Subject: Four-wheeled lunar prototype rover for our analogue trials

Hello,

Our research group studies how a lunar vehicle drives, samples and navigates. We need a four-wheeled prototype rover for trials in a dry quarry. It carries a robot arm with a scoop, a reel of data tether and a mast with cameras. It will never fly. We expect to build two a year, and we will take them apart and change them ourselves.

Driving: 100 kg of our experiments on board, 20° slopes up and down, and 180 mm rocks with all wheels kept on the ground. We want 3 m/s on firm ground, 0.9 m/s with the tether running, and two hours on loose sand at that slower pace. Nothing inflated or made of rubber may touch the soil, or our traction results mean little. The grit is fine and abrasive.

Sampling: the arm handles 5 kg and digs 600 mm ahead of the front wheels. Our tools fit ISO 9409-1-50-4-M6. When parked, the body must level itself fore and aft by 8° either way.

Sensing: stereo, zoom, thermal and ranging sensors at least 1.5 m up, able to look all round. We need heading to 1° at standstill from satellite positioning, light for night work, and 75 m of tether that is laid behind the rover, not dragged.

Our chargers are 48 V. The rover must stand in a trailer bay 1.7 m long, 2.2 m wide and 2.4 m high, and weigh under 500 kg without experiments. Anyone nearby, or holding a radio transmitter, must be able to stop it, and it must then stay put on the slope without power.

This is a premium instrument: performance and access come before price. Our partner is a machining and sheet-metal shop. Two a year won't pay for moulds or casting patterns, and two fitters do all the assembly.

Regards

## Design

**What the ground does to it**

I start with weight. My design mass is 400 kg, but adding up the pieces comes nearer 450 kg, so I take loads from 450 kg plus 100 kg of experiments: 550 × 9.81 = 5.4 kN. Rolling, a wheel carries about 1.4 kN. Standing on two diagonal wheels, one wheel carries 2.7 kN, and that sizes the running gear.

The trailer bay sets the wheels. Each side needs a motor somewhere, and the gap between the wheels is free. Wheels of 635 mm on an 843 mm wheelbase make 1,478 mm overall and leave 208 mm between treads. Gearbox and motor reach at most 72 mm from their axis toward either wheel, so 32 mm stays clear. Wheels of 750 mm with the same gap would make 1,708 mm, over the limit.

Steered wheels need four more actuators and room to swing. I steer by skidding instead, which suits a short wheelbase on a 1,600 mm track. Turning on the spot with a friction of 0.6 takes 0.6 × 5,400 × 0.4215 / 1.6 = 850 N a side, or 271 Nm at the wheels. The 20° slope takes 5,400 × sin 20° × 0.3175 / 2 = 293 Nm a side.

Four hub motors would each need the full torque, because on rocks one wheel may have all the grip. One 1.5 kW motor a side, with chains to both wheels, can send everything to either. A two-speed gearbox (15:1 and 50:1) and 13:26 sprockets give 444 Nm a side rated and 600 Nm peak in low gear. Climbing or turning fits the rating; turning on the slope uses most of the peak. At 3,000 rpm the wheels do 100 or 30 rpm, which is 3.3 or 1.0 m/s. At peak one chain pulls 300 / 0.0398 = 7.5 kN. A 12B-1 chain breaks at about 29 kN.

The chains run in oil inside a milled 6061 case, 84 mm thick and about 1.08 m long. A casting would save metal, but its pattern is never paid off. A welded case would distort, so it would go on the same mill for its bores anyway. Chains stretch, so each axle sits 6 mm off the centre of its round bearing carrier; half a turn takes up 24 mm of chain. The axle is 42CrMo4 in two taper rollers. With 2.7 kN at 107 mm overhang and a side force of 0.6 × 2.7 kN at the tread, it bends with 0.80 kNm, about 130 MPa at 40 mm diameter.

**Keeping four wheels down**

A rigid frame lifts a wheel on the first rock. Soft springs at each axle would let the body sway under the arm. So each chain case rocks on a pivot, ±15°, and a cross lever at the tail makes the two rock in opposite senses. Rocks of 180 mm under two diagonal wheels ask for asin(180 / 843) = 12.3°.

The pivot is a hollow 60 mm shaft in two bronze bushes with 101 mm between their centres. Weight and a sideways skid together bend it with 2.7 × 0.312 + 0.6 × 2.7 × 0.45 = 1.6 kNm: 92 MPa, and 7.6 MPa on the outer bush. Welding moves the frame, so both pivot sleeves are bored and honed in line afterwards. Motor cables pass through the 40 mm bore, where they only twist.

The cross lever also does the levelling. Its pin sits on a bell crank instead of on the frame. An actuator moving ±88 mm on the 240 mm arm shifts the pin 110 mm on the 300 mm arm. With the links 650 mm behind the pivots, the body pitches 9.7°. I estimate 3.8 kN on the pin at worst, so 3.8 × 300 / 240 = 4.8 kN on a 7 kN actuator.

**A metal tyre**

Without rubber, the give must come from steel. Sixteen C springs of hard stainless strip join an aluminium rim to a hardened tread band. On the band sit 64 plates of 42CrMo4 in staggered pairs, with bent cleats. A solid metal wheel is simpler, but every stone would hit the frame. Two edge hoops spread a stone under one plate tip over its neighbours. I estimate 870 MPa in that tip against a yield of 1,250 if the steel is tempered that hard; as usually bought it has about 900. So the plates must be bent soft, then hardened and tempered to 1,250, which the parts list doesn't ask for yet, and this is still to be tested. Apart from the flat wheel centre, all of it is laser-cut, then bent or rolled, so it needs jigs but no dies. The price is 272 rivets a wheel.

**Where the arm can stand**

The top of the electronics box looks natural, but the shoulder would then be 1,069 mm up. The two links, 425 and 392 mm, hung straight down leave the wrist at 252 mm, and an upright scoop needs it at 172 mm. So the arm must stand low. I leave the frame open at the front, a U of 125 × 225 mm box rails, and set the arm in a tray of slotted profile between them. The shoulder is then at 514 mm. Digging, the arm reaches √(817² − 342²) + 95 = 837 mm from the shoulder, which is 676 mm ahead of the wheels.

Stretched level, with the tool face as far out as it goes, 5 kg gives 5 × 9.81 × 0.942 = 46 Nm at the shoulder, and the arm's own weight brings it to about 113 Nm. The three large joints have 100:1 strain wave reducers rated at 87 Nm, with 150 Nm available at peak. Full stretch is therefore for moving, not for holding under power; the joint brake holds at least 135 Nm. The three wrists are rated at 10 Nm. The load takes 6.2 of it with its centre at the tool face, and 8.0 with its centre 50 mm farther out, and the last wrist's own weight adds roughly 1 Nm, so heavy tools must be short. Wires run through the hollow shafts. A catalogue arm would save the fitters much work, but usually brings a mains cabinet for which there is no room. Here the controller fits under the pedestal and runs on 48 V.

**Tether, mast and power**

The tether must leave at the tail, where the levelling linkage already sits. The reel therefore goes in the front tray. The tether turns round a sheave under the drum and runs aft in a pipe to a bell mouth, bent at no less than 80 mm radius, ten times its thickness, as long as it leaves within 75° of straight aft. In tighter turns it bends over the mouth's lip, rounded to only 2 mm, so a wider flare has to be drawn before release. The sheave moves 8 mm per turn to lay it evenly. At 100 rpm the bare drum gives 1.05 m/s, enough for low gear only. Of 90 m, five turns stay on and about 1.4 m lies inside the rover, so some 85 m is usable.

A single mast post would stand in the box's place and bend as a cantilever. Two leaning 50 mm tubes with stays straddle the box and carry a crossbar, with two antennas 1,754 mm apart. A 10 mm position error is then 0.3° of heading. A third antenna between them isn't needed for that, and would limit the head's pan to 285°. Held level, the stereo camera has its underside 31 mm above the bar's axis and the tube reaches up 25 mm, so 6 mm stay clear and the head can turn right round. The camera head pans and tilts on the bar; its data and power cross the pan axis in a slip ring.

Two 48 V, 50 Ah packs lie low between the rails. On sand I assume a drag of 0.2: 5,400 × 0.2 × 0.9 = 0.97 kW, or 1.4 kW from the battery, plus 0.3 kW for electronics. That gives 4.8 / 1.7 = 2.8 h.

**Putting it together**

The frame is welded and bored first, and pivots and crank pin are turned to fit it. The drive modules are closed on the bench, then slid in and linked. Tray, reel, wheels and batteries follow, then the electronics box, which is wired once it is down, the mast and the arm, whose joints are built on the bench. Gaskets, lip seals and O-rings keep grit out of the chain cases, pivots, box and arm joints. Bare pin bushes and rod ends in the levelling linkage would wear in this grit, so the pins carry an O-ring near each end of every bush, and the rod ends are bought with rubber boots. The grooves take the crank's pin from 30 to 26 mm, and its stress from 125 to at most 125 × (30 / 26)³ = 192 MPa, to which the grooves' notch effect has still to be added. The pins at the actuator's two ends have no seals and will wear, so O-rings must be added there too.

**Against the brief**

- 100 kg of experiments: met on the rails (all on one rail's tip, 981 × 0.67 = 657 Nm bends it with 3 MPa), but there is no deck, so each experiment needs its own carrier. Plain box rails would leave only clamps to hold it, so each rail top has seven tapped M8 holes.
- 20° slope: met on firm ground, 293 Nm a side against 444. On sand a drag of 0.2 adds about 161 Nm, which makes 454 Nm, just over the rating, so long climbs there are missed until a motor with more rated torque is chosen, and then to be tested. The rover tips on the slope only with its centre of mass over 421.5 / tan 20° = 1,158 mm up, if midway between the axles; where it lies has still to be worked out. With power off, the brake holds 12 × 15 × 2 = 360 Nm even in high gear.
- 180 mm rocks: met for travel, 12.3° of 15°, and for clearance, 209 mm under the chain cases before the wheels give a few millimetres. Climbing one takes 1.4 × 0.286 = 0.40 kNm at a wheel, within the peak, but the grip is to be tested. At full nose-down trim the frame's front corner drops to 186 mm, and at full nose-up the bell mouth at the tail drops to 157 mm, so drive with the trim near its middle.
- Speeds: met, 3.3 and 1.0 m/s. Gears are shifted by hand at rest, and high gear gives only 444 × 15 / 50 = 133 Nm a side, too little to turn on the spot; how tightly it steers at speed is to be tested. At that torque the rover runs away down anything steeper than asin(133 / 293 × sin 20°) = 8.9°. A guard against that is missed: switches on the gear knobs must let the computer set the brakes in high gear before the slope gets that steep. A sealed switch, its mount on the gearbox and its cable through the pivot have still to be worked out.
- Two hours on sand: to be tested; 2.8 h worked out.
- No rubber or air on the soil: met.
- Arm, 5 kg: met for moving, with the load's centre within 50 mm of the tool face; missed for holding under power at full stretch, so the controller must set a large joint's brake whenever it stands still under more than 87 Nm. Digging reach: met, 676 mm; the force is to be tested, as the wrist's rating gives 10 / 0.172 = 58 N at the scoop's lip. Tool face: met.
- Levelling: met, 9.7°, though it uses up rocker travel.
- Sensors above 1.5 m: met, the lowest lenses are at 1.70 m. All-round view: met, as the head pans through 360°, but tilt is restricted over the crossbar, and the thermal camera only pans.
- Heading: to be tested. Night work: two 24 W floodlights, to be tested. Tether: length met, 85 m; the reel pays out 1.05 m/s against 1.0, but whether it lies without dragging is to be tested.
- Bay: met, 1,478 × 1,938 × 2,155 mm, and at most 1,502 mm long once the carriers are turned for worn chains.
- Mass under 500 kg: to be weighed; 400 kg is the design estimate, about 450 the sum of pieces.
- Stops: met by radio; missed in part for people nearby, as both buttons are on the back of the box and out of reach from the front. A button on each mast stay, 0.9 m up like the rear ones, must join them in the same stop circuit. Its housing, its clamp on the 25 mm tube and its cable's sealed way into the box have still to be worked out.
- Price: not costed.
- Two fitters: not shown; a drive module weighs over 50 kg, so a hoist must be planned.

Two service jobs are awkward. The packs charge in place from a 48 V charger, as asked, but changing them means lowering their tray on a jack. The axle nuts are reached only with the drive module off its pivot.

**Next**

1. Work out the switches on the gear knobs and the stop buttons on the mast stays and the other changes named above, and draw them in; the model below still lacks them.
2. Build them all into the first rover, then try the added stops and the high-gear braking on a slope. The release waits for every change and for both trials.
3. Run the tests still open above on the same rover.

design.py (build123d, millimetres) builds the pieces and their assembly, and ends with product, the parts list, where each made piece names the folder of its shop programs. Its other words: bodies: what moves as one, the first standing still; joins: how the copies of a body hold; joints: a tree, each at 0 in the pose drawn; stops: copies that meet at the end of a range; loops: pins that close a linkage; couples: gears, screws, belts and cables; rolls: how it runs on the floor; cables: drawn only; order: each copy with the way it comes from, and how far; show: about six seconds of the product at work; along: threaded on before the wire is fixed; digs: goes into the ground; carries: the load of its use; yearly: how many are made in a year; spec: the ratings, loads, sizes and flows of such a product; drives: what moves each axis; tools: tool points with their payload; harnesses: wires and cables with their ends, holds and runs, cut to length. Part 1 of 6:

FILE: design.py
"""Four-wheeled, skid-steered lunar prototype rover with a six-axis arm, a tether reel and a sensor mast.

Sizes are in the rover's own frame, in which it faces -y and +x is its left. HEADING turns that into the product's frame."""
import math
from contextlib import contextmanager
from types import SimpleNamespace

from build123d import *


# ---------------------------------------------------------------- main sizes
WHEEL_D, WHEEL_BASE, TRACK = 635, 843, 1600
AXLE_Y, AXLE_Z = WHEEL_BASE / 2, WHEEL_D / 2
BAY_X, RAIL_W, RAIL_H, RAIL_WALL = 375, 125, 225, 6
RAIL_FRONT, RAIL_REAR, FRAME_Z = -670, 565, 300
RAIL_X, RAIL_OUT, RAIL_Z, DECK_Z = BAY_X + RAIL_W / 2, BAY_X + RAIL_W, FRAME_Z + RAIL_H / 2, FRAME_Z + RAIL_H
PIVOT_Z, ROCK = 450, 15  # rocker axis and travel
BAR_Y, BAR_Z, BAR_LENGTH, MAST_D = -40, 1632, 1810, 50
ARM_X, ARM_Y, ARM_Z = -133, -578, 425
SIDES = {"left": 1, "right": -1}

# Screws in tapped holes are set with medium threadlocker; flanges on the chain cases, and the turret's cover, with sealant
PITCH = {2.5: 0.45, 3: 0.5, 4: 0.7, 5: 0.8, 6: 1, 8: 1.25, 10: 1.5, 12: 1.75, 16: 2}  # ISO 261
CLEAR = {2.5: 2.9, 3: 3.4, 4: 4.5, 5: 5.5, 6: 6.6, 8: 9, 10: 11, 12: 13.5, 16: 17.5}  # ISO 273

AL, AL_SHEET, AL_PROFILE = "aluminium 6061-T6", "aluminium 5052-H32", "aluminium 6063-T6"
STAINLESS, SHAFT_STEEL, BRONZE = "stainless steel 304", "alloy steel 42CrMo4", "phosphor bronze"  # 42CrMo4 is bought quenched and tempered
SPRING_STEEL, HARD_STAINLESS = "stainless spring steel 301", "stainless steel 420"
SILVER, GREY, DARK, BLACK, PALE = "aluminium", "#8e8f8d paint", "#4a4c4d paint", "#1d1f24 paint", "#d4d5d0 paint"

UP, DOWN, LEFT, RIGHT, FRONT, REAR = (0, 0, 1), (0, 0, -1), (1, 0, 0), (-1, 0, 0), (0, -1, 0), (0, 1, 0)
HERE, FLIP, HEADING, CUT = Location(), Rot(180, 0, 0), Rot(0, 0, -90), Mode.SUBTRACT
SIDE_VIEW, FRONT_VIEW = Location(Plane.YZ), Location(Plane.XZ)  # their +z is the rover's left, and its front


# ---------------------------------------------------------------- features
def seat(at, out=UP, along=None):
    """A place on a face; its +z points out of the face."""
    return Location(Plane(at, x_dir=along, z_dir=out))


def polar(radius, angle):
    return radius * math.cos(math.radians(angle)), radius * math.sin(math.radians(angle))


def seats(points, z, out=UP):
    return [seat((x, y, z), out, LEFT) for x, y in points]


def bolt_circle(count, radius, start=0):
    return [polar(radius, start + k * 360 / count) for k in range(count)]


def corners(x, y):
    return [(i * x, j * y) for i in (-1, 1) for j in (-1, 1)]


def radial_seats(count, radius, z, start=0):
    return [seat((x, y, z), (x, y, 0), UP) for x, y in bolt_circle(count, radius, start)]


def outline(*points):
    """A face through corners (x, y). A third number rounds that corner, or chamfers it if negative."""
    face = Face(Wire.make_polygon([p[:2] for p in points]))
    for x, y, size in (p for p in points if len(p) == 3):
        corner = face.vertices().sort_by_distance((x, y, 0))[0]
        face = face.fillet_2d(size, [corner]) if size > 0 else face.chamfer_2d(-size, -size, [corner])
    return face if face.normal_at().Z > 0 else -face


def tangents(circles):
    """The straights of a band led anticlockwise round circles (x, y, r)."""
    lines = []
    for (x0, y0, r0), (x1, y1, r1) in zip(circles, circles[1:] + circles[:1]):
        side = math.degrees(math.atan2(y1 - y0, x1 - x0) - math.acos((r0 - r1) / math.hypot(x1 - x0, y1 - y0)))
        lines.append((Vector(x0, y0) + polar(r0, side), Vector(x1, y1) + polar(r1, side)))
    return lines


def wrap(*circles):
    """The face inside that band; a negative radius is an inside corner."""
    lines, edges = tangents(circles), []
    for (a, b), (c, _) in zip(lines, lines[1:] + lines[:1]):
        edges += [Edge.make_line(a, b), Edge.make_tangent_arc(b, b - a, c)]
    return Face(Wire(edges))


def oblong(x0, x1, y0, y1, r=0):
    return outline(*[(x, y, r) if r else (x, y) for x, y in ((x0, y0), (x1, y0), (x1, y1), (x0, y1))])


def folded(points, thickness, radius):
    """The section of a bent sheet that lies to the left of the line through the points."""
    line = [Vector(p) for p in points]
    ways = [(b - a).normalized() for a, b in zip(line, line[1:])]
    near, far = [], []
    for p, a, b in zip(line, ways[:1] + ways, ways + ways[-1:]):
        q, turn = p + Vector(0, 0, 1).cross(a + b) * (thickness / (1 + a.dot(b))), a.cross(b).Z
        radii = ((), ()) if abs(turn) < 1e-9 else ((radius + thickness,), (radius,))[::1 if turn > 0 else -1]
        near.append((p.X, p.Y, *radii[0]))
        far.append((q.X, q.Y, *radii[1]))
    return outline(*near, *far[::-1])


def slab(face, z0, z1, at=HERE, mode=Mode.ADD):
    """Extrudes a sketch from z0 to z1 of the frame `at`."""
    extrude(at * Pos(0, 0, z0) * face, z1 - z0, dir=at.z_axis.direction, mode=mode)


def block(x0, x1, y0, y1, z0, z1, r=0, at=HERE, mode=Mode.ADD):
    slab(oblong(x0, x1, y0, y1, r), z0, z1, at, mode)


def boss(d, z0, z1, at=HERE, mode=Mode.ADD):
    with Locations(at), Locations((0, 0, (z0 + z1) / 2)):
        Cylinder(d / 2, z1 - z0, mode=mode)


def holes(places, d, depth):
    boss(d, -depth, 0, places, CUT)


def turned(*points, at=HERE, mode=Mode.ADD):
    """Revolves a half section of corners (radius, z)."""
    revolve(at * FRONT_VIEW * outline(*points), at.z_axis, mode=mode)


def ring(bore, d, z0, z1, edge=0):
    extra = (-edge,) if edge else ()
    turned(*[(size / 2, z, *extra) for size, z in ((bore, z0), (d, z0), (d, z1), (bore, z1))])


def hexagon(flats):
    return outline(*bolt_circle(6, flats / math.sqrt(3)))


def sink_d(d):
    return 2.24 * d  # ISO 10642


def sunk_holes(places, d, depth):
    for place in places:
        turned((0, 0), (sink_d(d) / 2, 0), (CLEAR[d] / 2, (CLEAR[d] - sink_d(d)) / 2), (CLEAR[d] / 2, -depth), (0, -depth), at=place, mode=CUT)


def key_outline(width, length):
    return wrap(((width - length) / 2, 0, width / 2), ((length - width) / 2, 0, width / 2))


KEYS = {20: (6, 6, 3.5)}  # DIN 6885 A by shaft: width, height, depth in the shaft
KEY_PLAY = 0.3


def key_seat(shaft, z):
    return seat((shaft / 2 - KEYS[shaft][2], 0, z), LEFT, UP)


def key_slot(shaft, z, length):
    slab(key_outline(KEYS[shaft][0], length), 0, KEYS[shaft][1], key_seat(shaft, z), CUT)


def keyway(shaft, z0, z1):
    width, height, depth = KEYS[shaft]
    block(0, shaft / 2 - depth + height + KEY_PLAY, -width / 2, width / 2, z0, z1, mode=CUT)


SPLINE_MODULE, SPLINE_ANGLE = 1, 25  # involute, centred on the flanks


def spline_teeth(d):
    return round(d / SPLINE_MODULE) - 2


def spline(d, hub=False):
    """The section of a splined shaft, or of the bore that slides onto it with 0.02 of play a flank."""
    teeth, pitch_r, pressure = spline_teeth(d), d / 2 - SPLINE_MODULE, math.radians(SPLINE_ANGLE)
    involute = lambda angle: math.tan(angle) - angle
    half = lambda r: math.degrees(math.pi / 2 / teeth + 0.02 * hub / r + involute(pressure) - involute(math.acos(pitch_r * math.cos(pressure) / r)))
    radii = [pitch_r + rise * SPLINE_MODULE for rise in ((-1, 0, 1.2) if hub else (-1.25, 0, 1))]
    flanks = [Edge.make_three_point_arc(*[polar(r, k * 360 / teeth + side * half(r)) for r in radii[::-side]]) for k in range(teeth) for side in (-1, 1)]
    return Face(Wire([edge for a, b in zip(flanks, flanks[1:] + flanks[:1]) for edge in (a, Edge.make_line(a @ 1, b @ 0))]))


# ---------------------------------------------------------------- parts list, places and order of assembly
PIECES, PLACES, BODIES, JOINS, JOINTS, DRIVES, COUPLES, LOOPS, STOPS = {}, {}, {"frame": []}, [], [], [], [], [], []
ORDER = []
BENCHES = [ORDER]


def made(name, material, finish, **more):
    def enter(function):
        PIECES[name] = {"folder": function.__name__.removeprefix("make_"), "material": material, "finish": finish, **more}
        return function
    return enter


def bought(name, what, grams, finish, **more):
    def enter(function):
        PIECES[name] = {"bought": what, "grams": grams, "finish": finish, **more}
        return function
    return enter


def point(place, *at):
    return [round(v, 3) for v in (HEADING * place * Pos(*(at or (0, 0, 0)))).position]


def way(place, toward=UP):
    return [round(v, 6) for v in (HEADING * place * Pos(*toward)).position - (HEADING * place).position]


def threads(places, d, depth, male=False, pitch=None):
    return [{"male": male, "d": d, "pitch": pitch or PITCH[d], "from": list(p.position), "to": list((p * Pos(0, 0, -depth)).position)} for p in places]


def within(frame, places):
    return [frame * p for p in places]


def add_copy(name, body, place):
    PLACES.setdefault(name, []).append(place)
    copy = f"{name}-{len(PLACES[name])}"
    BODIES.setdefault(body, []).append(copy)
    return copy


def place_of(copy):
    name, _, number = copy.rpartition("-")
    return PLACES[name][int(number) - 1]


def join(copies, others, how):
    listed = lambda x: [x] if isinstance(x, str) else x
    JOINS.extend([a, b, how] for a in listed(copies) for b in listed(others))


def fit_all(name, body, places, comes=UP, travel=60, **joins):
    """Adds copies that come in from `comes`, seen in their own frame; joins are given as press=..., weld=..."""
    copies, steps = [add_copy(name, body, p) for p in places], {}
    for copy, place in zip(copies, places):
        steps.setdefault(tuple(way(place, comes)), []).append(copy)
    BENCHES[-1].extend({"put": put, "from": list(side), "travel": travel} for side, put in steps.items())
    for how, others in joins.items():
        join(copies, others, how)
    return copies


def fit(name, body, place, comes=UP, travel=60, **joins):
    return fit_all(name, body, [place], comes, travel, **joins)[0]


def fit_unit(parts, place, comes=UP, travel=60):
    """The parts {name: body} of one bought unit, which go in together."""
    copies = [add_copy(name, body, place) for name, body in parts.items()]
    BENCHES[-1].append({"put": copies, "from": way(place, comes), "travel": travel})
    return copies


def leaves_by(frame, *moves):
    """The last step takes several straight moves, listed from its place outward."""
    step = BENCHES[-1][-1]
    BENCHES[-1][-1] = {"put": step["put"], "path": [way(frame, m) for m in moves]}


@contextmanager
def bench(name, comes, travel):
    """What is fitted inside is built aside, then brought in as one."""
    BENCHES.append([])
    yield
    steps = BENCHES.pop()
    BENCHES[-1] += [{"group": name, "steps": steps}, {"put": ["@" + name], "from": list(comes), "travel": travel}]


def joint(name, on, moves, place, kind="hinge", **more):
    JOINTS.append({"name": name, "type": kind, "on": on, "moves": moves, "at": point(place), "axis": way(place), **more})


# ---------------------------------------------------------------- standard parts
CAP, BUTTON, SUNK, HEX, GRUB, STRONG = "Cap screw", "Button screw", "Sunk screw", "Hex bolt", "Set screw", "High-tensile screw"
NORMS = {CAP: "ISO4762", BUTTON: "ISO7380", SUNK: "ISO10642", HEX: "ISO4017", GRUB: "ISO4026"}
CAP_HEAD = {2.5: 4.5, 3: 5.5, 4: 7, 5: 8.5, 6: 10, 8: 13, 10: 16, 12: 18}
BUTTON_HEAD = {3: 5.7, 4: 7.6, 5: 9.5, 6: 10.5, 8: 14, 10: 17.5}
HEX_HEAD, NUT_HEIGHT = {8: 5.3, 10: 6.4, 12: 7.5}, {6: 5.2, 8: 6.8, 10: 8.4, 12: 10.8, 16: 14.8}
WASHERS = {8: (8.4, 16, 1.6), 12: (13, 24, 2.5)}  # ISO 7089: bore, outside, thickness
FLATS = {6: 10, 8: 13, 10: 16, 12: 18, 16: 24}
BEARINGS = {6802: (15, 17.9, 24, 5), 6804: (20, 23.8, 32, 7), 7004: (20, 27, 42, 12), 6002: (15, 20.4, 32, 9), 6005: (25, 32, 47, 12)}  # bore, inner ring, outside, width
SEATS = {number: round(sizes[2] - 0.01, 2) for number, sizes in BEARINGS.items()}  # housing bores, M7
ANGULAR = {7004: {"bought": "sealed angular contact ball bearing 7004 B, 20 x 42 x 12", "grams": 34, "finish": "steel"}}  # for each ring
CLINCH_HOLE = 6.4  # M5 self-clinching nut


def make_screw(kind, d, length):
    tip = [(0, -length), (d / 2, -length, -min(0.12 * d, 0.6))]
    with BuildPart() as part:
        if kind == CAP:
            top = d
            turned(*tip, (d / 2, 0), (CAP_HEAD[d] / 2, 0), (CAP_HEAD[d] / 2, top, -0.1 * d), (0, top))
        elif kind == BUTTON:
            top, r = 0.55 * d, BUTTON_HEAD[d] / 2
            turned(*tip, (d / 2, 0), (r, 0), (r, 0.15 * top), (0.9 * r, 0.4 * top), (0.45 * r, top), (0, top))
        elif kind == SUNK:
            top = 0
            turned(*tip, (d / 2, (d - sink_d(d)) / 2), (sink_d(d) / 2, 0), (0, 0))
        else:
            top = 0
            turned(*tip, (d / 2, 0), (0, 0))
        if kind == HEX:
            slab(hexagon(FLATS[d]), 0, HEX_HEAD[d])
        else:
            slab(hexagon({CAP: 0.8, GRUB: 0.5}.get(kind, 0.6) * d), top - (0.55 if kind == CAP else 0.4) * d, top, mode=CUT)
    return part.part


def make_nut(d, thin=False):
    height = d / 2 if thin else NUT_HEIGHT[d]
    with BuildPart() as part:
        slab(hexagon(FLATS[d]), 0, height)
        if not thin:
            turned((0, height), (0.47 * FLATS[d], height), (0.4 * FLATS[d], height + 0.3 * d), (0, height + 0.3 * d))
        Hole(d / 2)
    return part.part


def make_washer(d):
    bore, outside, thickness = WASHERS[d]
    with BuildPart() as part:
        ring(bore, outside, 0, thickness)
    return part.part


def make_clinch_nut():
    with BuildPart() as part:
        turned((2.5, -0.9), (CLINCH_HOLE / 2, -0.9), (CLINCH_HOLE / 2, 0), (4.35, 0), (4.35, 2), (2.5, 2))
    return part.part


def make_rivet(grip):
    with BuildPart() as part:
        turned((0, 2.4), (2.2, 1.7), (3.5, 0), (2, 0), (2, -grip), (3.5, -grip), (2.2, -grip - 1.7), (0, -grip - 2.4))
    return part.part


def make_bearing_ring(number, outer):
    bore, race, outside, width = BEARINGS[number]
    with BuildPart() as part:
        ring(*((race + 0.3, outside) if outer else (bore, race)), 0, width, 0.3)
    return part.part


def make_o_ring(bore, cord):
    with BuildPart() as part:
        Torus((bore + cord) / 2, cord / 2)
    return part.part


def make_key(shaft, length):
    with BuildPart() as part:
        slab(key_outline(KEYS[shaft][0], length), 0, KEYS[shaft][1])
    return part.part


def screws(kind, d, length, body, places, beyond=3):
    name = f"{kind} M{d}x{length}"
    PIECES[name] = {"bought": f"{NORMS[kind]} M{d}x{length}", "finish": "stainless steel"}
    return fit_all(name, body, places, UP, length + beyond)


def strong_screws(d, length, body, places):
    name = f"{STRONG} M{d}x{length}"
    PIECES[name] = {"bought": f"{NORMS[CAP]} M{d}x{length} 12.9", "finish": "blackened steel"}
    return fit_all(name, body, places, UP, length + 3)


def o_ring(size, body, place, comes=UP, travel=60):
    name = "O-ring {}x{}".format(*size)
    PIECES[name] = {"bought": "ORING {}x{}".format(*size), "material": "rubber NBR"}
    return fit(name, body, place, comes, travel)


def nuts(d, body, places, thin=False, travel=25):
    name = f"{'Thin' if thin else 'Lock'} nut M{d}"
    PIECES[name] = {"bought": f"{'ISO4035' if thin else 'ISO7040'} M{d}", "finish": "stainless steel"}
    return fit_all(name, body, places, UP, travel)


def washers(d, body, places):
    """Gives the places on top of them."""
    PIECES[f"Washer M{d}"] = {"bought": f"ISO7089 M{d}", "finish": "stainless steel"}
    fit_all(f"Washer M{d}", body, places, UP, 25)
    return [p * Pos(0, 0, WASHERS[d][2]) for p in places]


def clinch_nuts(sheet, places):
    PIECES["Clinch nut"] = {"bought": "CLINCH M5"}
    return fit_all("Clinch nut", "frame", places, UP, 6, press=sheet)


def set_rivets(grip, body, copies, places, mates):
    """Rivets each copy, at these places on it, to its mate under the other head."""
    name = f"Rivet 4x{grip:g}"
    PIECES[name] = {"bought": f"RIVET 4x{grip:g}", "finish": "stainless steel"}
    for k, rivet in enumerate(fit_all(name, body, [place_of(copy) * p for copy in copies for p in places], UP, 12)):
        join(rivet, [copies[k // len(places)], mates[k // len(places)]], "stake")


def bearing(number, place, shaft, shaft_body, housing, housing_body, comes=UP, travel=60):
    """A sealed ball bearing; a ring is pressed onto the shaft or into the housing where that copy is named."""
    parts = {f"Bearing {number} inner": shaft_body, f"Bearing {number} outer": housing_body}
    PIECES.update({name: ANGULAR.get(number, {"bought": f"BEARING {number}"}) for name in parts})
    rings = fit_unit(parts, place, comes, travel)
    for copy, mate in zip(rings, (shaft, housing)):
        join(copy, mate or [], "press")
    return rings


def key(shaft, z, length, body, frame, into):
    width, height, _ = KEYS[shaft]
    name = f"Key {width}x{length}"
    PIECES[name] = {"bought": f"parallel key DIN 6885 A {width}x{height}x{length}", "material": "steel C45", "finish": "steel"}
    return fit(name, body, frame * key_seat(shaft, z), UP, 12, press=into)


# ---------------------------------------------------------------- cases and sockets of bought electrical units
SOCKET_H, EAR, EAR_T = 5, 14, 3
SOCKET_SIZES = {"M17": 19, "M12": 14, "M8": 10, "SMA": 7, "lead": 9, "solder": 9, "RJ45": (16, 15), "USB-A": (15, 8), "SB50": (37, 17), "ferrule": (30, 14), "pluggable": (26, 10), "JST": (13, 6)}
PORTS = {}  # piece: {socket: (place of its mouth, kind of plug)}


def port(at, out, kind, row=None):
    return seat(at, out, row or (REAR if abs(out[0]) == 1 else LEFT)) * Pos(0, 0, SOCKET_H), kind


def sockets(piece):
    for mouth, kind in PORTS[piece].values():
        size = SOCKET_SIZES[kind.split()[0]]
        if isinstance(size, tuple):
            block(-size[0] / 2, size[0] / 2, -size[1] / 2, size[1] / 2, -SOCKET_H - 2, 0, at=mouth)
        else:
            boss(size, -SOCKET_H - 2, 0, mouth)


def ear_seats(size):
    length, width, _ = size
    return seats(corners((length + EAR) / 2, width / 2 - 12) if width > 100 else [(i * (length + EAR) / 2, 0) for i in (-1, 1)], EAR_T)


def flanged_case(piece, size, grooves=0):
    """A case with a mounting flange at both ends, cooling grooves and its sockets."""
    x, y, height = size[0] / 2, size[1] / 2, size[2]
    block(-x, x, -y, y, 0, height, 5)
    for k in range(grooves):
        z = height * (k + 1) / (grooves + 1)
        slab(oblong(-x - 1, x + 1, -y - 1, y + 1) - oblong(5 - x, x - 5, 5 - y, y - 5, 3), z - height / grooves / 5, z + height / grooves / 5, mode=CUT)
    block(-x - EAR, x + EAR, -y, y, 0, EAR_T, 4)
    holes(ear_seats(size), CLEAR[6], EAR_T)
    sockets(piece)


# ================================================================ wheels (z is the axle, pointing outboard from the wheel's middle)
# The wheel is sized for 2.7 kN on one plate, as when the laden rover stands on two diagonal wheels; rolling laden, it carries 1.4 kN
ROWS, TREAD_T, TREAD_R = 32, 3, 302  # rows of two staggered plates; sheet; radius under the plates
PLATE_HEEL, CLEAT_Y, PLATE_FLAT, PLATE_TIP, TIP_DROP, PLATE_BEND = -21, 19, 132, 20, 30, 6  # a stone under the tip's end gives 870 MPa; it yields at 1250
CLEAT_H = math.sqrt(AXLE_Z ** 2 - CLEAT_Y ** 2) - TREAD_R
BAND_W, BAND_T, HOOP_W, HOOP_T, BAND_RIVET, HOOP_RIVET, RIVET_SPREAD, RIVET_HOLE = 84, 2.5, 20, 6, 20, 120, 6, 4.2
BAND_RIVETS = [(BAND_RIVET, -RIVET_SPREAD), (BAND_RIVET, RIVET_SPREAD)]  # the pair keeps the plate from rocking on the band
PLATE_HOLES = [(x, y) for x in (58, 85, 103) for y in (-13, 0)]
SPRINGS, SPRING_W, SPRING_T = 16, 72, 2.5  # C springs between rim and band, which shares the load among them: 630 MPa at most
FOOT_HEEL, BAND_TOE, RIM_TOE, RIM_RIVETS = 1.2, -3.2, -6.2, (0.5, -4.2)  # degrees round the wheel: both feet are curved to their seats
RIM_R, RIM_T, RIM_IN, RIM_OUT = 240, 6, -72, 36  # the rim takes the springs' load across to the centre
BAND_IN = TREAD_R - BAND_T
SPRING_R = (BAND_IN - RIM_R) / 2
DISC_Z, DISC_T, SPOKES = -66, 12, 6
HUB_PILOT, HUB_BOLTS = 60, bolt_circle(4, 56, 45)  # four M12 on a 112 circle
ROW = 360 / ROWS
TREAD_HALVES = [HERE, Rot(0, 0, ROW / 2) * FLIP]  # the inboard plates lie half a row on from the outboard ones
PLATE_PLACES = [half * s for half in TREAD_HALVES for s in radial_seats(ROWS, TREAD_R, 0)]
SPRING_PLACES = [Rot(0, 0, ROW / 2 + k * 360 / SPRINGS) for k in range(SPRINGS)]


def band_seats(count, z):
    """The pairs of holes under `count` plates."""
    return [s for i in (-1, 1) for s in radial_seats(count, TREAD_R, z, math.degrees(i * RIVET_SPREAD / BAND_IN))]


def gap_seat():
    """A spring's third rivet in the band, between two outboard plates; the other two are those of an inboard plate."""
    return seat((TREAD_R, 0, BAND_RIVET), LEFT, UP)


def rim_seats(radius):
    return [s for z in (-BAND_RIVET, BAND_RIVET) for angle in RIM_RIVETS for s in radial_seats(1, radius, z, angle)]


@made("Tread plate", SHAFT_STEEL, "#2f333c paint")
def make_tread_plate():
    tip, along = polar(PLATE_TIP, -TIP_DROP), polar(1, -TIP_DROP)
    tip_plane = seat((PLATE_FLAT, 0, 0), (-along[1], 0, along[0]), (along[0], 0, along[1]))
    edge = CLEAT_Y - TREAD_T - PLATE_BEND
    with BuildPart() as part:
        slab(folded([(1, 0), (PLATE_FLAT, 0), (PLATE_FLAT + tip[0], tip[1])], TREAD_T, PLATE_BEND), -CLEAT_Y, -PLATE_HEEL, FRONT_VIEW)
        block(0, PLATE_FLAT - 7, edge - 1, CLEAT_Y, 0, TREAD_T, mode=CUT)  # with the relief beside the cleat
        with BuildSketch(tip_plane):
            add(oblong(PLATE_TIP - 17.5, PLATE_TIP + 5, 2 * PLATE_HEEL, 2 * CLEAT_Y))
            add(oblong(-PLATE_TIP, PLATE_TIP, PLATE_HEEL, CLEAT_Y, 17), mode=CUT)
        extrude(amount=2 * TREAD_T, both=True, mode=CUT)
        slab(folded([(0, 0), (CLEAT_Y, 0), (CLEAT_Y, CLEAT_H)], TREAD_T, PLATE_BEND), 1, PLATE_FLAT - 10, SIDE_VIEW)  # cleat
        holes(seats([*BAND_RIVETS, (HOOP_RIVET, 0)], TREAD_T), RIVET_HOLE, TREAD_T)
        holes(seats(PLATE_HOLES, TREAD_T), 6.5, TREAD_T)
    return part.part


# Band and hoops are rolled and welded soft, then hardened and tempered whole on a mandrel, so their seams are as strong as the rest
@made("Tread band", HARD_STAINLESS, BLACK)
def make_tread_band():
    """Its drilled rivet holes see 0 to 350 MPa once a turn when laden: under half of their fatigue limit."""
    with BuildPart() as part:
        ring(2 * BAND_IN, 2 * TREAD_R, -BAND_W / 2, BAND_W / 2)
        holes([half * s for half in TREAD_HALVES for s in band_seats(ROWS, BAND_RIVET)] + [p * gap_seat() for p in SPRING_PLACES], RIVET_HOLE, 2 * BAND_T)
    return part.part


@made("Edge hoop", HARD_STAINLESS, DARK)
def make_edge_hoop():
    """It spreads a stone under one plate's tip over the neighbours, with 730 MPa (900 beside a rivet)."""
    with BuildPart() as part:
        ring(2 * (TREAD_R - HOOP_T), 2 * TREAD_R, -HOOP_W / 2, HOOP_W / 2)
        holes(radial_seats(ROWS, TREAD_R, 0), RIVET_HOLE, HOOP_T + 1)
    return part.part


@made("Wheel spring", SPRING_STEEL, BLACK)
def make_wheel_spring():
    """It is drawn about the wheel's axis."""
    bow = lambda inset: wrap((RIM_R + SPRING_R, -SPRING_R, SPRING_R - inset), (RIM_R + SPRING_R, SPRING_T, SPRING_R - inset))
    with BuildPart() as part:
        slab(bow(0) - bow(SPRING_T) - oblong(0, 2 * RIM_R, -RIM_R, 0), -SPRING_W / 2, SPRING_W / 2, Rot(0, 0, FOOT_HEEL))
        for radius, toe in ((RIM_R, RIM_TOE), (BAND_IN - SPRING_T, BAND_TOE)):
            with BuildSketch(Plane.XZ.rotated((0, 0, toe))):
                add(oblong(radius, radius + SPRING_T, -SPRING_W / 2, SPRING_W / 2))
            revolve(axis=Axis.Z, revolution_arc=FOOT_HEEL - toe)
        holes(band_seats(1, -BAND_RIVET) + [gap_seat()], RIVET_HOLE, BAND_T + SPRING_T + 1)
        holes(rim_seats(RIM_R + SPRING_T), RIVET_HOLE, SPRING_T + 1)
    return part.part


@made("Wheel rim", AL_SHEET, BLACK)
def make_wheel_rim():
    with BuildPart() as part:
        ring(2 * (RIM_R - RIM_T), 2 * RIM_R, RIM_IN, RIM_OUT)
        holes([p * s for p in SPRING_PLACES for s in rim_seats(RIM_R)], RIVET_HOLE, RIM_T + 2)
    return part.part


@made("Wheel centre", AL, BLACK)
def make_wheel_centre():
    with BuildPart() as part:
        with BuildSketch():
            Circle(RIM_R - RIM_T - 0.1)
            with PolarLocations(0, SPOKES):
                add(outline((62, 0, 30), (173, -75, 55), (224, -34, 30), (224, 34, 30), (173, 75, 55)), mode=CUT)
            with PolarLocations(0, SPOKES, 180 / SPOKES):  # each spoke forks toward the rim
                add(outline((194, 0, 5), (222, -46, 4), (222, 46, 4)), mode=CUT)
        extrude(amount=DISC_T)
        turned((0, 0), (HUB_PILOT / 2 + 1, 0), (HUB_PILOT / 2, 1), (HUB_PILOT / 2, DISC_T), (0, DISC_T), mode=CUT)
        holes(seats(HUB_BOLTS, DISC_T), CLEAR[12], DISC_T)
    return part.part


def build_wheel(body, hub):
    # Under 2.7 kN the tread gives 2 mm in the middle and 7 mm at an edge, but turns as one body with its hub
    at = hub * Rot(0, 0, math.degrees(math.asin(CLEAT_Y / AXLE_Z)))  # it stands on a cleat
    sag = 0.2  # a rivet's head stands this far off the hollow of the band
    with bench(body, way(at), 120):
        rim = fit("Wheel rim", body, at)
        fit("Wheel centre", body, hub * Pos(0, 0, DISC_Z), DOWN, weld=rim)
        springs = fit_all("Wheel spring", body, within(at, SPRING_PLACES), travel=120)
        set_rivets(RIM_T + SPRING_T, body, springs, [s * FLIP for s in rim_seats(RIM_R - RIM_T)], [rim] * SPRINGS)
        band = fit("Tread band", body, at, travel=120)
        set_rivets(BAND_T + SPRING_T, body, springs, [gap_seat()], [band] * SPRINGS)
        hoops = fit_all("Edge hoop", body, [at * half * Pos(0, 0, HOOP_RIVET) for half in TREAD_HALVES])  # held by the wheel jig
        plates = fit_all("Tread plate", body, within(at, PLATE_PLACES), travel=15)
        set_rivets(TREAD_T + BAND_T + SPRING_T + sag, body, plates[ROWS::2], seats(BAND_RIVETS, TREAD_T), [springs[-k] for k in range(SPRINGS)])
        set_rivets(TREAD_T + BAND_T + sag, body, plates[:ROWS] + plates[ROWS + 1::2], seats(BAND_RIVETS, TREAD_T), [band] * (2 * ROWS - SPRINGS))
        set_rivets(TREAD_T + HOOP_T, body, plates, seats([(HOOP_RIVET, 0)], TREAD_T), sorted(hoops * ROWS))
    return plates


# ================================================================ frame (one TIG weldment)
CAP_T, BRACKET_T, BRACKET_BOLTS = 10, 6, corners(36, 85)
SLEEVE_D, SLEEVE_PROUD, BUSH_D, BUSH_L, PIVOT_D, THRUST_T = 90, 8, 70, 40, 60, 3  # rocker bearing
STOP_T, MAGNET_BORE, MAGNET_D = 20, 45, 52  # the magnet passes through the pivot's nut and bushes
SLEEVE_L, NIPPLE_D, NIPPLE_L = RAIL_W + 2 * SLEEVE_PROUD, 10, 38
PIVOT_SEAL = (78, 3.55)  # an O-ring round each thrust washer keeps grit out, and lets spent grease past
PROFILE, SILL_Y, SILL_Z = 30, RAIL_FRONT + 5, FRAME_Z + 18
SHIM_T = 3  # at each side of the front tray; the shims are chosen, from 1 to 5 mm, to suit the frame as welded
BEARER_X = BAY_X - SHIM_T - PROFILE / 2
BEARER_SCREWS_Y, TRAY_SCREWS_X, TRAY_SCREWS_Y = (-590, -400), BAY_X + 25, (-230, -50, 130, 320)
LOAD_SCREWS_X, LOAD_SCREWS_Y = RAIL_OUT - 25, (-480, -360, -190, -70, 70, 190, 360)  # M8, for the carriers of experiments
REAR_SILL_Y, STAND_TIE_Z = -320, 450
SENSOR_SCREWS = [(68, PIVOT_Z - 10), (68, PIVOT_Z + 10)]
GUSSET_HOLES = [(BEARER_X, SILL_Z), (290, SILL_Z), (BEARER_X, 352), (BEARER_X, 382)]
ISOLATORS, ISOLATOR_H = corners(295, 175), 20
POST_X, POST_LEAN, POST_PIN_Z = RAIL_X, 25.5, DECK_Z + 50
POST_L = (BAR_Z - POST_PIN_Z) / math.cos(math.radians(POST_LEAN))
POST_PIN_Y = BAR_Y + POST_L * math.sin(math.radians(POST_LEAN))
STAY_FOOT, BALL_W, LUG_T = Vector(485, -555, DECK_Z + 62), 24, 12
CRANK_PIVOT, CRANK_LONG, CRANK_SHORT, ACTUATOR_L, TRIM_T = Vector(-300, 620), 300, 240, 470, 15  # pitch trim
ACTUATOR_PIN = CRANK_PIVOT + (ACTUATOR_L, -CRANK_SHORT)
CLIP_PLACES = {"trim": (205, 520), "radio stop": (240, 480), "mast data": (275, 480), "mast": (310, 480), "head power": (345, 480)}
CLIP_EYES, CLIP_T = {"Cable clip": (11, 0, 5), "Large clip": (12, 0, 6)}, 1.5
REAR_FACE = seat((0, RAIL_REAR, 0), REAR, LEFT)  # its y points down
# The tether comes down off the drum, turns aft round a sheave, and runs in a pipe past the batteries and through the cross member to a bell mouth at the tail.
# Sheave and bell mouth bend it at ten diameters. The sheave leans toward the side of the drum where the tether leaves
TETHER_D, TETHER_BEND, SHEAVE_X, SHEAVE_Z, SHEAVE_LEAN = 8, 80, 242, 418, 27
TETHER_R = TETHER_BEND + TETHER_D / 2
SHEAVE_PLANE = Pos(SHEAVE_X, 0, SHEAVE_Z) * Rot(0, 90 - SHEAVE_LEAN, 0)  # its z is the sheave's axis, and its x points down the slope
TETHER_LINE = seat((SHEAVE_PLANE * Pos(TETHER_R, 0)).position, REAR, UP)
PIPE_D, PIPE_BORE, PIPE_START, PIPE_END = 25, 20, -165, RAIL_REAR + 32


def box_section():
    return oblong(-RAIL_W / 2, RAIL_W / 2, -RAIL_H / 2, RAIL_H / 2, RAIL_WALL + 2) - oblong(RAIL_WALL - RAIL_W / 2, RAIL_W / 2 - RAIL_WALL, RAIL_WALL - RAIL_H / 2, RAIL_H / 2 - RAIL_WALL, 2)


def rail(side):
    inner = lambda y, z: seat((-side * RAIL_W / 2, y, z - RAIL_Z), (-side, 0, 0))
    with BuildPart() as part:
        slab(box_section(), -RAIL_REAR, -RAIL_FRONT, FRONT_VIEW)
        holes(inner(0, PIVOT_Z), SLEEVE_D + 0.3, RAIL_W)
        holes([inner(y, SILL_Z) for y in BEARER_SCREWS_Y], 6, RAIL_WALL)
        holes(seats([(side * (TRAY_SCREWS_X - RAIL_X), y) for y in TRAY_SCREWS_Y], -RAIL_H / 2, DOWN), 8, RAIL_WALL)
        holes(Pos(0, 0, RAIL_H / 2), CLEAR[NIPPLE_D], RAIL_WALL)
        holes(seats([(side * (LOAD_SCREWS_X - RAIL_X), y) for y in LOAD_SCREWS_Y], RAIL_H / 2), 8, RAIL_WALL)
        holes([inner(*p) for p in SENSOR_SCREWS], 4, RAIL_WALL)
        if side > 0:
            holes(inner(REAR_SILL_Y, STAND_TIE_Z), 6, RAIL_WALL)
    return part.part


@made("Left rail", AL, DARK)
def make_left_rail():
    return rail(1)


@made("Right rail", AL, DARK)
def make_right_rail():
    return rail(-1)


@made("Cross member", AL, DARK)
def make_cross_member():
    with BuildPart() as part:
        slab(box_section(), -BAY_X, BAY_X, SIDE_VIEW)
        holes(seat((0, 0, -RAIL_H / 2), DOWN), 6.5, RAIL_WALL)  # vent and drain
        holes(within(Pos(0, RAIL_W / 2 - RAIL_REAR), seats(CLIP_PLACES.values(), RAIL_H / 2)), 5, RAIL_WALL)
        holes(Pos(0, RAIL_W / 2, -RAIL_Z) * TETHER_LINE, PIPE_D + 0.25, RAIL_W)
    return part.part


@made("Rail cap", AL, DARK)
def make_rail_cap():
    with BuildPart() as part:
        block(-RAIL_W / 2, RAIL_W / 2, -RAIL_H / 2, RAIL_H / 2, 0, CAP_T, RAIL_WALL + 2)
        holes(seats(BRACKET_BOLTS, CAP_T), 10, CAP_T)
    return part.part


@made("Rear cap", AL, DARK)
def make_rear_cap():
    with BuildPart() as part:
        block(-RAIL_W / 2, RAIL_W / 2, -RAIL_H / 2, RAIL_H / 2, 0, RAIL_WALL, RAIL_WALL + 2)
    return part.part


@made("Corner bracket", AL, "#77787a paint")
def make_corner_bracket():
    with BuildPart() as part:
        slab(outline((272, FRAME_Z, 3), (RAIL_OUT, FRAME_Z, 4), (RAIL_OUT, DECK_Z, 4), (BAY_X, DECK_Z, 4), (BAY_X, 398, 3), (340, 398, 3), (272, 333, 3)), 0, BRACKET_T)
        holes(within(Pos(RAIL_X, RAIL_Z), seats(BRACKET_BOLTS, BRACKET_T)), CLEAR[10], BRACKET_T)
        for at, d in zip(GUSSET_HOLES, (8, 6, 6, 6)):  # slots, for the frame's width as welded
            slab(key_outline(CLEAR[d], CLEAR[d] + 4), 0, BRACKET_T, Pos(*at), CUT)
    return part.part


@made("Pivot sleeve", AL, DARK)
def make_pivot_sleeve():
    with BuildPart() as part:
        ring(BUSH_D, SLEEVE_D, 0, SLEEVE_L, 1)
        holes(radial_seats(1, SLEEVE_D / 2, SLEEVE_L / 2, 90), NIPPLE_D, SLEEVE_D / 4)  # grease fills the room between the bushes
    return part.part


@bought("Grease nipple", "grease nipple DIN 71412 A on a 38 mm extension, M10 x 1", 26, "zinc steel", threads=threads([Pos(0, 0, 12 - NIPPLE_L)], NIPPLE_D, 12, male=True, pitch=1))
def make_grease_nipple():
    with BuildPart() as part:
        slab(hexagon(14), 0, 5)
        turned((0, -NIPPLE_L), (NIPPLE_D / 2, -NIPPLE_L, -0.6), (NIPPLE_D / 2, 5), (2.4, 9), (3.25, 11), (2, 13), (0, 13))
        holes(HERE, 3, NIPPLE_L)
    return part.part


@made("Pivot bush", BRONZE, "bronze")
def make_pivot_bush():
    with BuildPart() as part:
        ring(PIVOT_D, BUSH_D + 0.09, 0, BUSH_L, 0.8)  # pressed in, which closes its bore by 0.05
    return part.part


@made("Thrust washer", BRONZE, "bronze")
def make_thrust_washer():
    with BuildPart() as part:
        ring(PIVOT_D + 0.5, PIVOT_SEAL[0], 0, THRUST_T)
    return part.part


@made("Pivot washer", STAINLESS, "stainless steel")
def make_pivot_washer():
    with BuildPart() as part:
        ring(55.2, SLEEVE_D, 0, THRUST_T)  # the nut clamps it to the journal's shoulder
    return part.part


@made("Stop plate", AL, DARK)
def make_stop_plate():
    with BuildPart() as part:
        slab(outline((-135, -40, 4), (25, -25, 12), (25, 25, 12), (-135, 40, 4)), 0, STOP_T)
        Hole(CLEAR[8] / 2)
    return part.part


@made("Box bracket", AL, DARK)
def make_box_bracket():
    reach = BAY_X - ISOLATORS[-1][0]
    with BuildPart() as part:
        slab(outline((-20, -20, 10), (reach + 50, -35, 4), (reach + 50, 35, 4), (-20, 20, 10)), 0, BRACKET_T)
        Hole(CLEAR[8] / 2)
    return part.part


@made("Post clevis", AL, DARK)
def make_post_clevis():
    high, gap = POST_PIN_Z - DECK_Z, MAST_D / 2
    with BuildPart() as part:
        slab(outline((-45, 0), (45, 0), (45, 10), (18, high + 18, 16), (-18, high + 18, 16), (-45, 10)), -gap - 8, gap + 8, SIDE_VIEW)
        block(-gap - 0.3, gap + 0.3, -50, 50, 10, 2 * high, mode=CUT)
        holes(seat((gap + 8, 0, high), LEFT), 12.5, MAST_D + 16)
    return part.part


@made("Stay foot", AL, GREY)
def make_stay_foot():
    high = STAY_FOOT.Z - DECK_Z
    with BuildPart() as part:
        slab(outline((-88, 0), (30, 0), (20, high + 42, 20), (-88, 8)), 0, LUG_T)
        slab(outline((-62, 12, 4), (14, 12, 6), (12, high - 20, 6), (-26, high - 20, 6)), 0, LUG_T, mode=CUT)
        holes(Pos(0, high, LUG_T), 12.5, LUG_T)
    return part.part


@made("Trim plate", AL, DARK)
def make_trim_plate():
    """One on each face of the cross member; the crank's pin turns in both."""
    x, z = CRANK_PIVOT.X, CRANK_PIVOT.Y
    with BuildPart() as part:
        slab(wrap((x, -z, 38), (x + 85, -450, 8), (x - 55, -450, 8)), 0, TRIM_T)
        holes(Pos(x, -z, TRIM_T), PIN_BUSH_D, TRIM_T)
    return part.part


@made("Actuator boss", AL, DARK)
def make_actuator_boss():
    """A clevis for the actuator's eye, on a foot that spans the cross member's wall."""
    with BuildPart() as part:
        block(-28, 72, -120, 60, 0, BOSS_FOOT, 12)
        block(-22, 66, -24, 24, 0, CLEVIS_TOP, 12)
        block(-22, 26, -24, 24, CRANK_Z - CLEVIS_PLAY, CLEVIS_TOP - CHEEK_T, mode=CUT)
        holes(Pos(0, 0, CLEVIS_TOP), ACTUATOR_PIN_D, ACTUATOR_PIN_L)
        holes(Pos(0, 0, CLEVIS_TOP), 12, CLEVIS_TOP)
    return part.part


def rubber_mount(d, height):
    with BuildPart() as part:
        turned((4, 0), (d / 2, 0), (d / 2, height), (4, height))
    return part.part


@bought("Isolator", "rubber isolator 30 x 20, M8 female at both ends", 35, "black rubber", threads=threads([FLIP, Pos(0, 0, ISOLATOR_H)], 8, 10))
def make_isolator():
    return rubber_mount(30, ISOLATOR_H)


BUFFER_D, BUFFER_H = 40, 30


@bought("Rocker buffer", "rubber buffer 40 x 30, M8 female", 60, "black rubber", threads=threads([Pos(0, 0, BUFFER_H)], 8, 12))
def make_rocker_buffer():
    return rubber_mount(BUFFER_D, BUFFER_H)


# ================================================================ drive modules (x along the rover, y up from the axles, z outboard)
PIVOT_BOLTS, PIVOT_FLANGE, PIVOT_BORE = bolt_circle(6, 47), 12, 40  # the holes lie outside the track of the pivot's O-ring
CASE_X = RAIL_OUT + SLEEVE_PROUD + THRUST_T + PIVOT_FLANGE
CASE_R, CASE_WALL, CASE_ROOM, CASE_W, CASE_WAIST = 107, 11, 70, 84, 74
PIVOT_Y = PIVOT_Z - AXLE_Z
# Each axle lies off the centre of its carrier, drawn at the inner end of the throw, where a new chain has 1 mm of slack. With the wheel off, the carrier is turned
# by steps of 12 degrees and screwed fast: half a turn takes up 24 mm of chain, 2 % or more than a link. The chain is checked and opened through a hatch, and dips in oil.
CARRIER_D, CARRIER_THROW, CARRIER_IN, CARRIER_OUT, CARRIER_BOLT_R, CARRIER_HOLES, CARRIER_SEAL = 112, 6, 65, 196, 66, 30, (108, 2.5)
CARRIER_X, CARRIER_BOLTS = AXLE_Y + CARRIER_THROW, bolt_circle(6, CARRIER_BOLT_R, 30)
CASE_CIRCLES = [(-CARRIER_X, 0, CASE_R), (CARRIER_X, 0, CASE_R), (130, 145, -60), (0, PIVOT_Y, 60), (-130, 145, -60)]
GASKET_T, GASKET_SQUEEZE, COVER_T, COVER_SCREW_COUNT = 1.5, 0.3, 4, 48  # screws 49 apart at 3 Nm: 20 % of squeeze under them and 15 % between
AXLE_D, ROLLER_D, ROLLER_W, OUTER_ROLLER_Z, SEAL_LAND = 40, 80, 19.75, 160, 55  # 30208 taper rollers; they lie above the oil, so both and the seal's lips are packed with grease
CONE_SEAT, CONE_SEATS = AXLE_D + 0.01, [(CARRIER_IN + 1, 88), (157, OUTER_ROLLER_Z + ROLLER_W)]  # ground to k6, as the cones turn under their load
HUB_FACE, WASHER_T = TRACK / 2 + DISC_Z - CASE_X, 4
AXLE_THREAD, AXLE_TEETH, OUTPUT_D = 35, (21, 54), 34  # the splines bear 40 MPa at 600 Nm on an axle or 300 Nm on a pinion, with half their teeth carrying
JOURNAL_END = -PIVOT_FLANGE - SLEEVE_L - 2 * THRUST_T - 0.2  # the journal's length is turned to suit the welded sleeve and its bonded washers, for 0.2 of end play
GEARBOX_BOLTS, GEARBOX_PILOT, MOTOR_Z, MOTOR_END, MOTOR_BOLTS = corners(53, 53), 90, 197, 315, bolt_circle(4, 62, 45)
CHAIN_PITCH, CHAIN_LINKS, SMALL_TEETH, BIG_TEETH, CHAIN_PLANES, CHAIN_H = 19.05, 64, 13, 26, (26, 54), 16  # ISO 606 12B-1
SMALL_R, BIG_R = (CHAIN_PITCH / 2 / math.sin(math.pi / n) for n in (SMALL_TEETH, BIG_TEETH))
CHAIN_SLOPE = math.asin((BIG_R - SMALL_R) / AXLE_Y)
HATCH_X, HATCH_Y, HATCH_D, HATCH_T, HATCH_SCREWS, HATCH_SEAL = 150, -38, 72, 6, bolt_circle(6, 46), (68, 2.5)
OIL_PLUGS, BREATHER = [(0, -87), (82, -62)], (82, 52)  # drain; filler, at the oil's level
LUG_BOLTS, EYE_ANGLE, EYE_Z, EYE_PAD, EYE_SHANK = [polar(CASE_R - 6, a) for a in (-15, 20, 55)], -30, 28, 12, 20.5
LINK_X, LINK_Y, LINK_FOOT_Z = CASE_X + CASE_W - BALL_W / 2, RAIL_REAR + 85, 420


def chain_room(inset):
    return wrap((-CARRIER_X, 0, CASE_R - inset), (CARRIER_X, 0, CASE_R - inset), (0, CASE_WAIST + 400, -400 - inset))


def cover_screws():
    """Evenly spaced along the middle of the wall, from the middle of its lower edge."""
    seam = chain_room(CASE_WALL / 2).outer_wire()
    points = [seam @ ((CARRIER_X / seam.length + k / COVER_SCREW_COUNT) % 1) for k in range(COVER_SCREW_COUNT)]
    return [(round(p.X, 1), round(p.Y, 1)) for p in points]


def sealed_spigot(d, seal, start):
    """Corners of a spigot in the housing's outer wall, with the groove of its O-ring."""
    r, groove, z = d / 2 - 0.05, seal[0] / 2, (CASE_ROOM + CASE_W) / 2
    return [(r, start, -1), (r, z - 1.7), (groove, z - 1.7), (groove, z + 1.7), (r, z + 1.7), (r, CASE_W)]


def eye_seats():
    x, y = polar(1, EYE_ANGLE)
    return [seat((i * (CARRIER_X + CASE_R * x), CASE_R * y, EYE_Z), (i * x, y, 0), UP) * Pos(0, 0, EYE_PAD) for i in (-1, 1)]


def case_outline():
    """Each round end swells to a flat pad, on which a tow eye's collar bears all round."""
    left, right, *top = CASE_CIRCLES
    pad = [Vector(CASE_R + EYE_PAD - 8, v).rotate(Axis.Z, EYE_ANGLE) + (CARRIER_X, 0) for v in (-17, 17)]
    return wrap(left, *[(-p.X, p.Y, 8) for p in pad[::-1]], left, right, *[(p.X, p.Y, 8) for p in pad], right, *top)


def buffer_y():
    """Where a buffer's edge meets the top of the housing at full travel."""
    a, b = ((p - (0, PIVOT_Y)).rotate(Axis.Z, ROCK) for p in tangents(CASE_CIRCLES)[1])
    return a.X + (b.X - a.X) * (DECK_Z - BUFFER_H - PIVOT_Z - a.Y) / (b.Y - a.Y) - BUFFER_D / 2

@made("Drive housing", AL, DARK)
def make_drive_housing():
    with BuildPart() as part:
        slab(case_outline(), 0, CASE_W)
        slab(chain_room(CASE_WALL), 0, CASE_ROOM, mode=CUT)
        holes(seats(cover_screws(), 0, DOWN), 5, 12)
        for x, y, d in ((-CARRIER_X, 0, CARRIER_D), (-HATCH_X, HATCH_Y, HATCH_D), (0, 0, GEARBOX_PILOT), (HATCH_X, HATCH_Y, HATCH_D), (CARRIER_X, 0, CARRIER_D)):
            turned((0, CASE_ROOM), (d / 2, CASE_ROOM), (d / 2, CASE_W - 1), (d / 2 + 1, CASE_W), (0, CASE_W), at=Pos(x, y), mode=CUT)
        for i in (-1, 1):
            holes(within(Pos(i * CARRIER_X, 0), seats(CARRIER_BOLTS, CASE_W)), 8, CASE_W - CASE_ROOM)
            holes(seats([(i * (CARRIER_X + x), y) for x, y in LUG_BOLTS], CASE_W), 8, 18)
            holes(within(Pos(i * HATCH_X, HATCH_Y), seats(HATCH_SCREWS, CASE_W)), 6, CASE_W - CASE_ROOM)
        holes(seats([*OIL_PLUGS, BREATHER], CASE_W), 16, CASE_W - CASE_ROOM)
        holes(seats(GEARBOX_BOLTS, CASE_W), 8, CASE_W - CASE_ROOM)
        holes(within(Pos(0, PIVOT_Y), seats(PIVOT_BOLTS, CASE_W)), CLEAR[8], CASE_W)
        turned((0, 0), (PIVOT_D / 2 + 1, 0), (PIVOT_D / 2, 1), (PIVOT_D / 2, 15), (24, 15), (24, CASE_W - 2), (26, CASE_W), (0, CASE_W), at=Pos(0, PIVOT_Y), mode=CUT)
        holes(eye_seats(), 12, EYE_PAD + CASE_WALL + 2)
    return part.part


@made("Chain cover", AL_SHEET, DARK)
def make_chain_cover():
    with BuildPart() as part:
        slab(chain_room(-1), 0, COVER_T)
        holes(seats(cover_screws(), COVER_T), CLEAR[5], COVER_T)
    return part.part


@made("Cover gasket", "rubber NBR", "black rubber")
def make_cover_gasket():
    with BuildPart() as part:
        slab(chain_room(0) - chain_room(CASE_WALL), 0, GASKET_T)
        holes(seats(cover_screws(), GASKET_T), CLEAR[5], GASKET_T)
    return part.part


@made("Pivot shaft", SHAFT_STEEL, "steel")
def make_pivot_shaft():
    r, z, nut = PIVOT_D / 2, JOURNAL_END, JOURNAL_END - THRUST_T  # journal 0.16 under its bushes; M55 x 2 behind it
    with BuildPart() as part:
        turned((PIVOT_BORE / 2, nut - 24, -1), (MAGNET_BORE / 2, nut - 24, -0.5), (MAGNET_BORE / 2, nut - 15), (27.5, nut - 15, -1.5), (27.5, nut - 3), (26, nut - 3), (26, nut + 1), (27.5, nut + 1), (27.5, z),
               (r - 0.08, z, -0.5), (r - 0.08, -PIVOT_FLANGE),
               (55, -PIVOT_FLANGE, -0.5), (55, 0, -0.5), (r - 0.02, 0), (r - 0.02, 14, -1), (PIVOT_BORE / 2, 14, -1))
        holes(seats(PIVOT_BOLTS, 0), 8, PIVOT_FLANGE)
    return part.part


def carrier_outside():
    flange, snout = CARRIER_BOLT_R + 10, CARRIER_D / 2 - 4
    return [(0, CARRIER_IN), *sealed_spigot(CARRIER_D, CARRIER_SEAL, CARRIER_IN), (flange, CASE_W, -0.5), (flange, CASE_W + 12, -1), (snout, CASE_W + 12, 3), (snout, CARRIER_OUT, -1), (0, CARRIER_OUT)]


def carrier_bore():
    r = ROLLER_D / 2 - 0.025  # cup seats P7
    return [(0, CARRIER_IN), (r + 1, CARRIER_IN), (r, CARRIER_IN + 1), (r, CARRIER_IN + ROLLER_W), (r - 5, CARRIER_IN + ROLLER_W),
            (r - 5, OUTER_ROLLER_Z), (r, OUTER_ROLLER_Z), (r, CARRIER_OUT - 1), (r + 1, CARRIER_OUT), (0, CARRIER_OUT)]


@made("Bearing carrier", AL, DARK)
def make_bearing_carrier():
    with BuildPart() as part:
        turned(*carrier_outside())
        turned(*carrier_bore(), at=Pos(-CARRIER_THROW, 0), mode=CUT)
        holes(seats(bolt_circle(CARRIER_HOLES, CARRIER_BOLT_R, 30), CASE_W + 12), CLEAR[8], 12)
    return part.part


@made("Axle", SHAFT_STEEL, "blackened steel")
def make_axle(grinding_stock=0):
    r, thread, pilot, journal = AXLE_D / 2 - 0.01, AXLE_THREAD / 2, HUB_PILOT / 2 - 0.03, CONE_SEAT / 2 + grinding_stock
    (start, relief_start), (relief_end, shoulder) = CONE_SEATS
    with BuildPart() as part:
        turned((0, 3), (thread, 3, -1.5), (thread, 17), (thread - 1.5, 17), (thread - 1.5, AXLE_TEETH[0]), (r, AXLE_TEETH[0], -0.5),
               (r, AXLE_TEETH[1]), (thread, AXLE_TEETH[1]), (thread, start), (journal, start),  # neck in which the hob runs out
               (journal, relief_start - 7 * grinding_stock), (r - 0.4, relief_start + 3), (r - 0.4, relief_end - 3), (journal, relief_end + 7 * grinding_stock),
               (journal, shoulder), (SEAL_LAND / 2, shoulder, -1.5), (SEAL_LAND / 2, HUB_FACE - 12, 3),
               (70, HUB_FACE - 12, -1), (70, HUB_FACE, -1), (pilot, HUB_FACE), (pilot, HUB_FACE + 11, -1), (0, HUB_FACE + 11))
        holes(seats(HUB_BOLTS, HUB_FACE), 12, 12)
        slab(oblong(-AXLE_D, AXLE_D, -AXLE_D, AXLE_D) - spline(AXLE_D), *AXLE_TEETH, mode=CUT)
    return part.part


@made("Cone spacer", SHAFT_STEEL, "steel")
def make_cone_spacer():
    """The nut clamps sprocket, cones and spacer against the axle's shoulder; the spacer is faced to suit, for 0.05 of end play."""
    with BuildPart() as part:
        ring(AXLE_D + 0.2, AXLE_D + 9, CARRIER_IN + ROLLER_W, OUTER_ROLLER_Z, 0.3)
    return part.part


@bought("Roller cone", "taper roller bearing 30208, 40 x 80 x 19.75", 270, "steel")
def make_roller_cone():
    with BuildPart() as part:
        turned((AXLE_D / 2, 0, -1), (28, 0), (32, ROLLER_W), (AXLE_D / 2, ROLLER_W, -1))
    return part.part


@bought("Roller cup", "taper roller bearing 30208, 40 x 80 x 19.75", 150, "steel")
def make_roller_cup():
    with BuildPart() as part:
        turned((28.05, 0), (ROLLER_D / 2, 0, -1), (ROLLER_D / 2, 16), (31.25, 16))
    return part.part


@bought("Axle seal", "double-lip shaft seal 55 x 80 x 10, FKM", 45, "black rubber", material="rubber FKM")
def make_axle_seal():
    with BuildPart() as part:
        ring(SEAL_LAND, ROLLER_D, 0, 10, 1)  # lips and spring as fitted
    return part.part


def slotted_nut(thread, d, height):
    with BuildPart() as part:
        turned((thread / 2, 0), (d / 2, 0, -2), (d / 2, height, -0.5), (thread / 2, height))
        with PolarLocations(d / 2, 4):
            Box(5, 7, 3 * height, mode=CUT)
    return part.part


@bought("Axle nut", "self-locking slotted nut KM7, M35 x 1.5", 70, "steel", threads=threads([Pos(0, 0, 8)], AXLE_THREAD, 8, pitch=1.5))
def make_axle_nut():
    return slotted_nut(AXLE_THREAD, 52, 8)


@bought("Pivot nut", "self-locking slotted nut KM11, M55 x 2", 160, "steel", threads=threads([Pos(0, 0, 11)], 55, 11, pitch=2))
def make_pivot_nut():
    return slotted_nut(55, 75, 11)


def sprocket(teeth, radius, first_gap, bore, hub, z0, z1):
    with BuildPart() as part:
        with BuildSketch():
            Circle(radius + 4.5)
            with PolarLocations(radius, teeth, first_gap):
                add(wrap((0, 0, 6.1), (12, 0, 12)), mode=CUT)
        extrude(amount=5.5, both=True)
        boss(hub, z0, z1)
        slab(spline(bore, hub=True), z0, z1, mode=CUT)
    return part.part


@bought("Drive sprocket", "sprocket 12B-1, 13 hardened teeth, bore with involute spline, module 1, 32 teeth", 450, "steel")
def make_drive_sprocket():
    return sprocket(SMALL_TEETH, SMALL_R, -90, OUTPUT_D, 52, -14, 14)


@bought("Wheel sprocket", "sprocket 12B-1, 26 hardened teeth, bore with involute spline, module 1, 38 teeth", 1850, "steel")
def make_wheel_sprocket():
    return sprocket(BIG_TEETH, BIG_R, 0, AXLE_D, 60, -11, 39)


@bought("Chain", "roller chain 12B-1, 64 links", 1400, "blackened steel")
def make_chain():
    # Both strands are drawn straight
    half_wrap = 90 + math.degrees(CHAIN_SLOPE)
    leave, meet = Vector(AXLE_Y, 0) + polar(BIG_R, half_wrap), Vector(polar(SMALL_R, half_wrap))
    first, last = half_wrap * BIG_TEETH / 360, CHAIN_LINKS / 2 - (180 - half_wrap) * SMALL_TEETH / 360
    pins = [Vector(AXLE_Y, 0) + polar(BIG_R, k * 360 / BIG_TEETH) if k <= first else leave + (meet - leave) * ((k - first) / (last - first)) if k < last
            else Vector(polar(SMALL_R, 180 - (CHAIN_LINKS / 2 - k) * 360 / SMALL_TEETH)) for k in range(CHAIN_LINKS // 2 + 1)]
    pins += [Vector(p.X, -p.Y) for p in pins[-2:0:-1]]
    links = [wrap((a.X, a.Y, CHAIN_H / 2), (b.X, b.Y, CHAIN_H / 2)) for a, b in zip(pins, pins[1:] + pins[:1])]
    with BuildPart() as part:
        boss(12.07, -6, 6, [Pos(p) for p in pins])  # the pins' ends, 22.7 over all, are left off
        for plates, z in ((links[::2], 6), (links[::2], -8), (links[1::2], 8), (links[1::2], -10)):
            slab(Sketch(plates), z, z + 2)
    return part.part
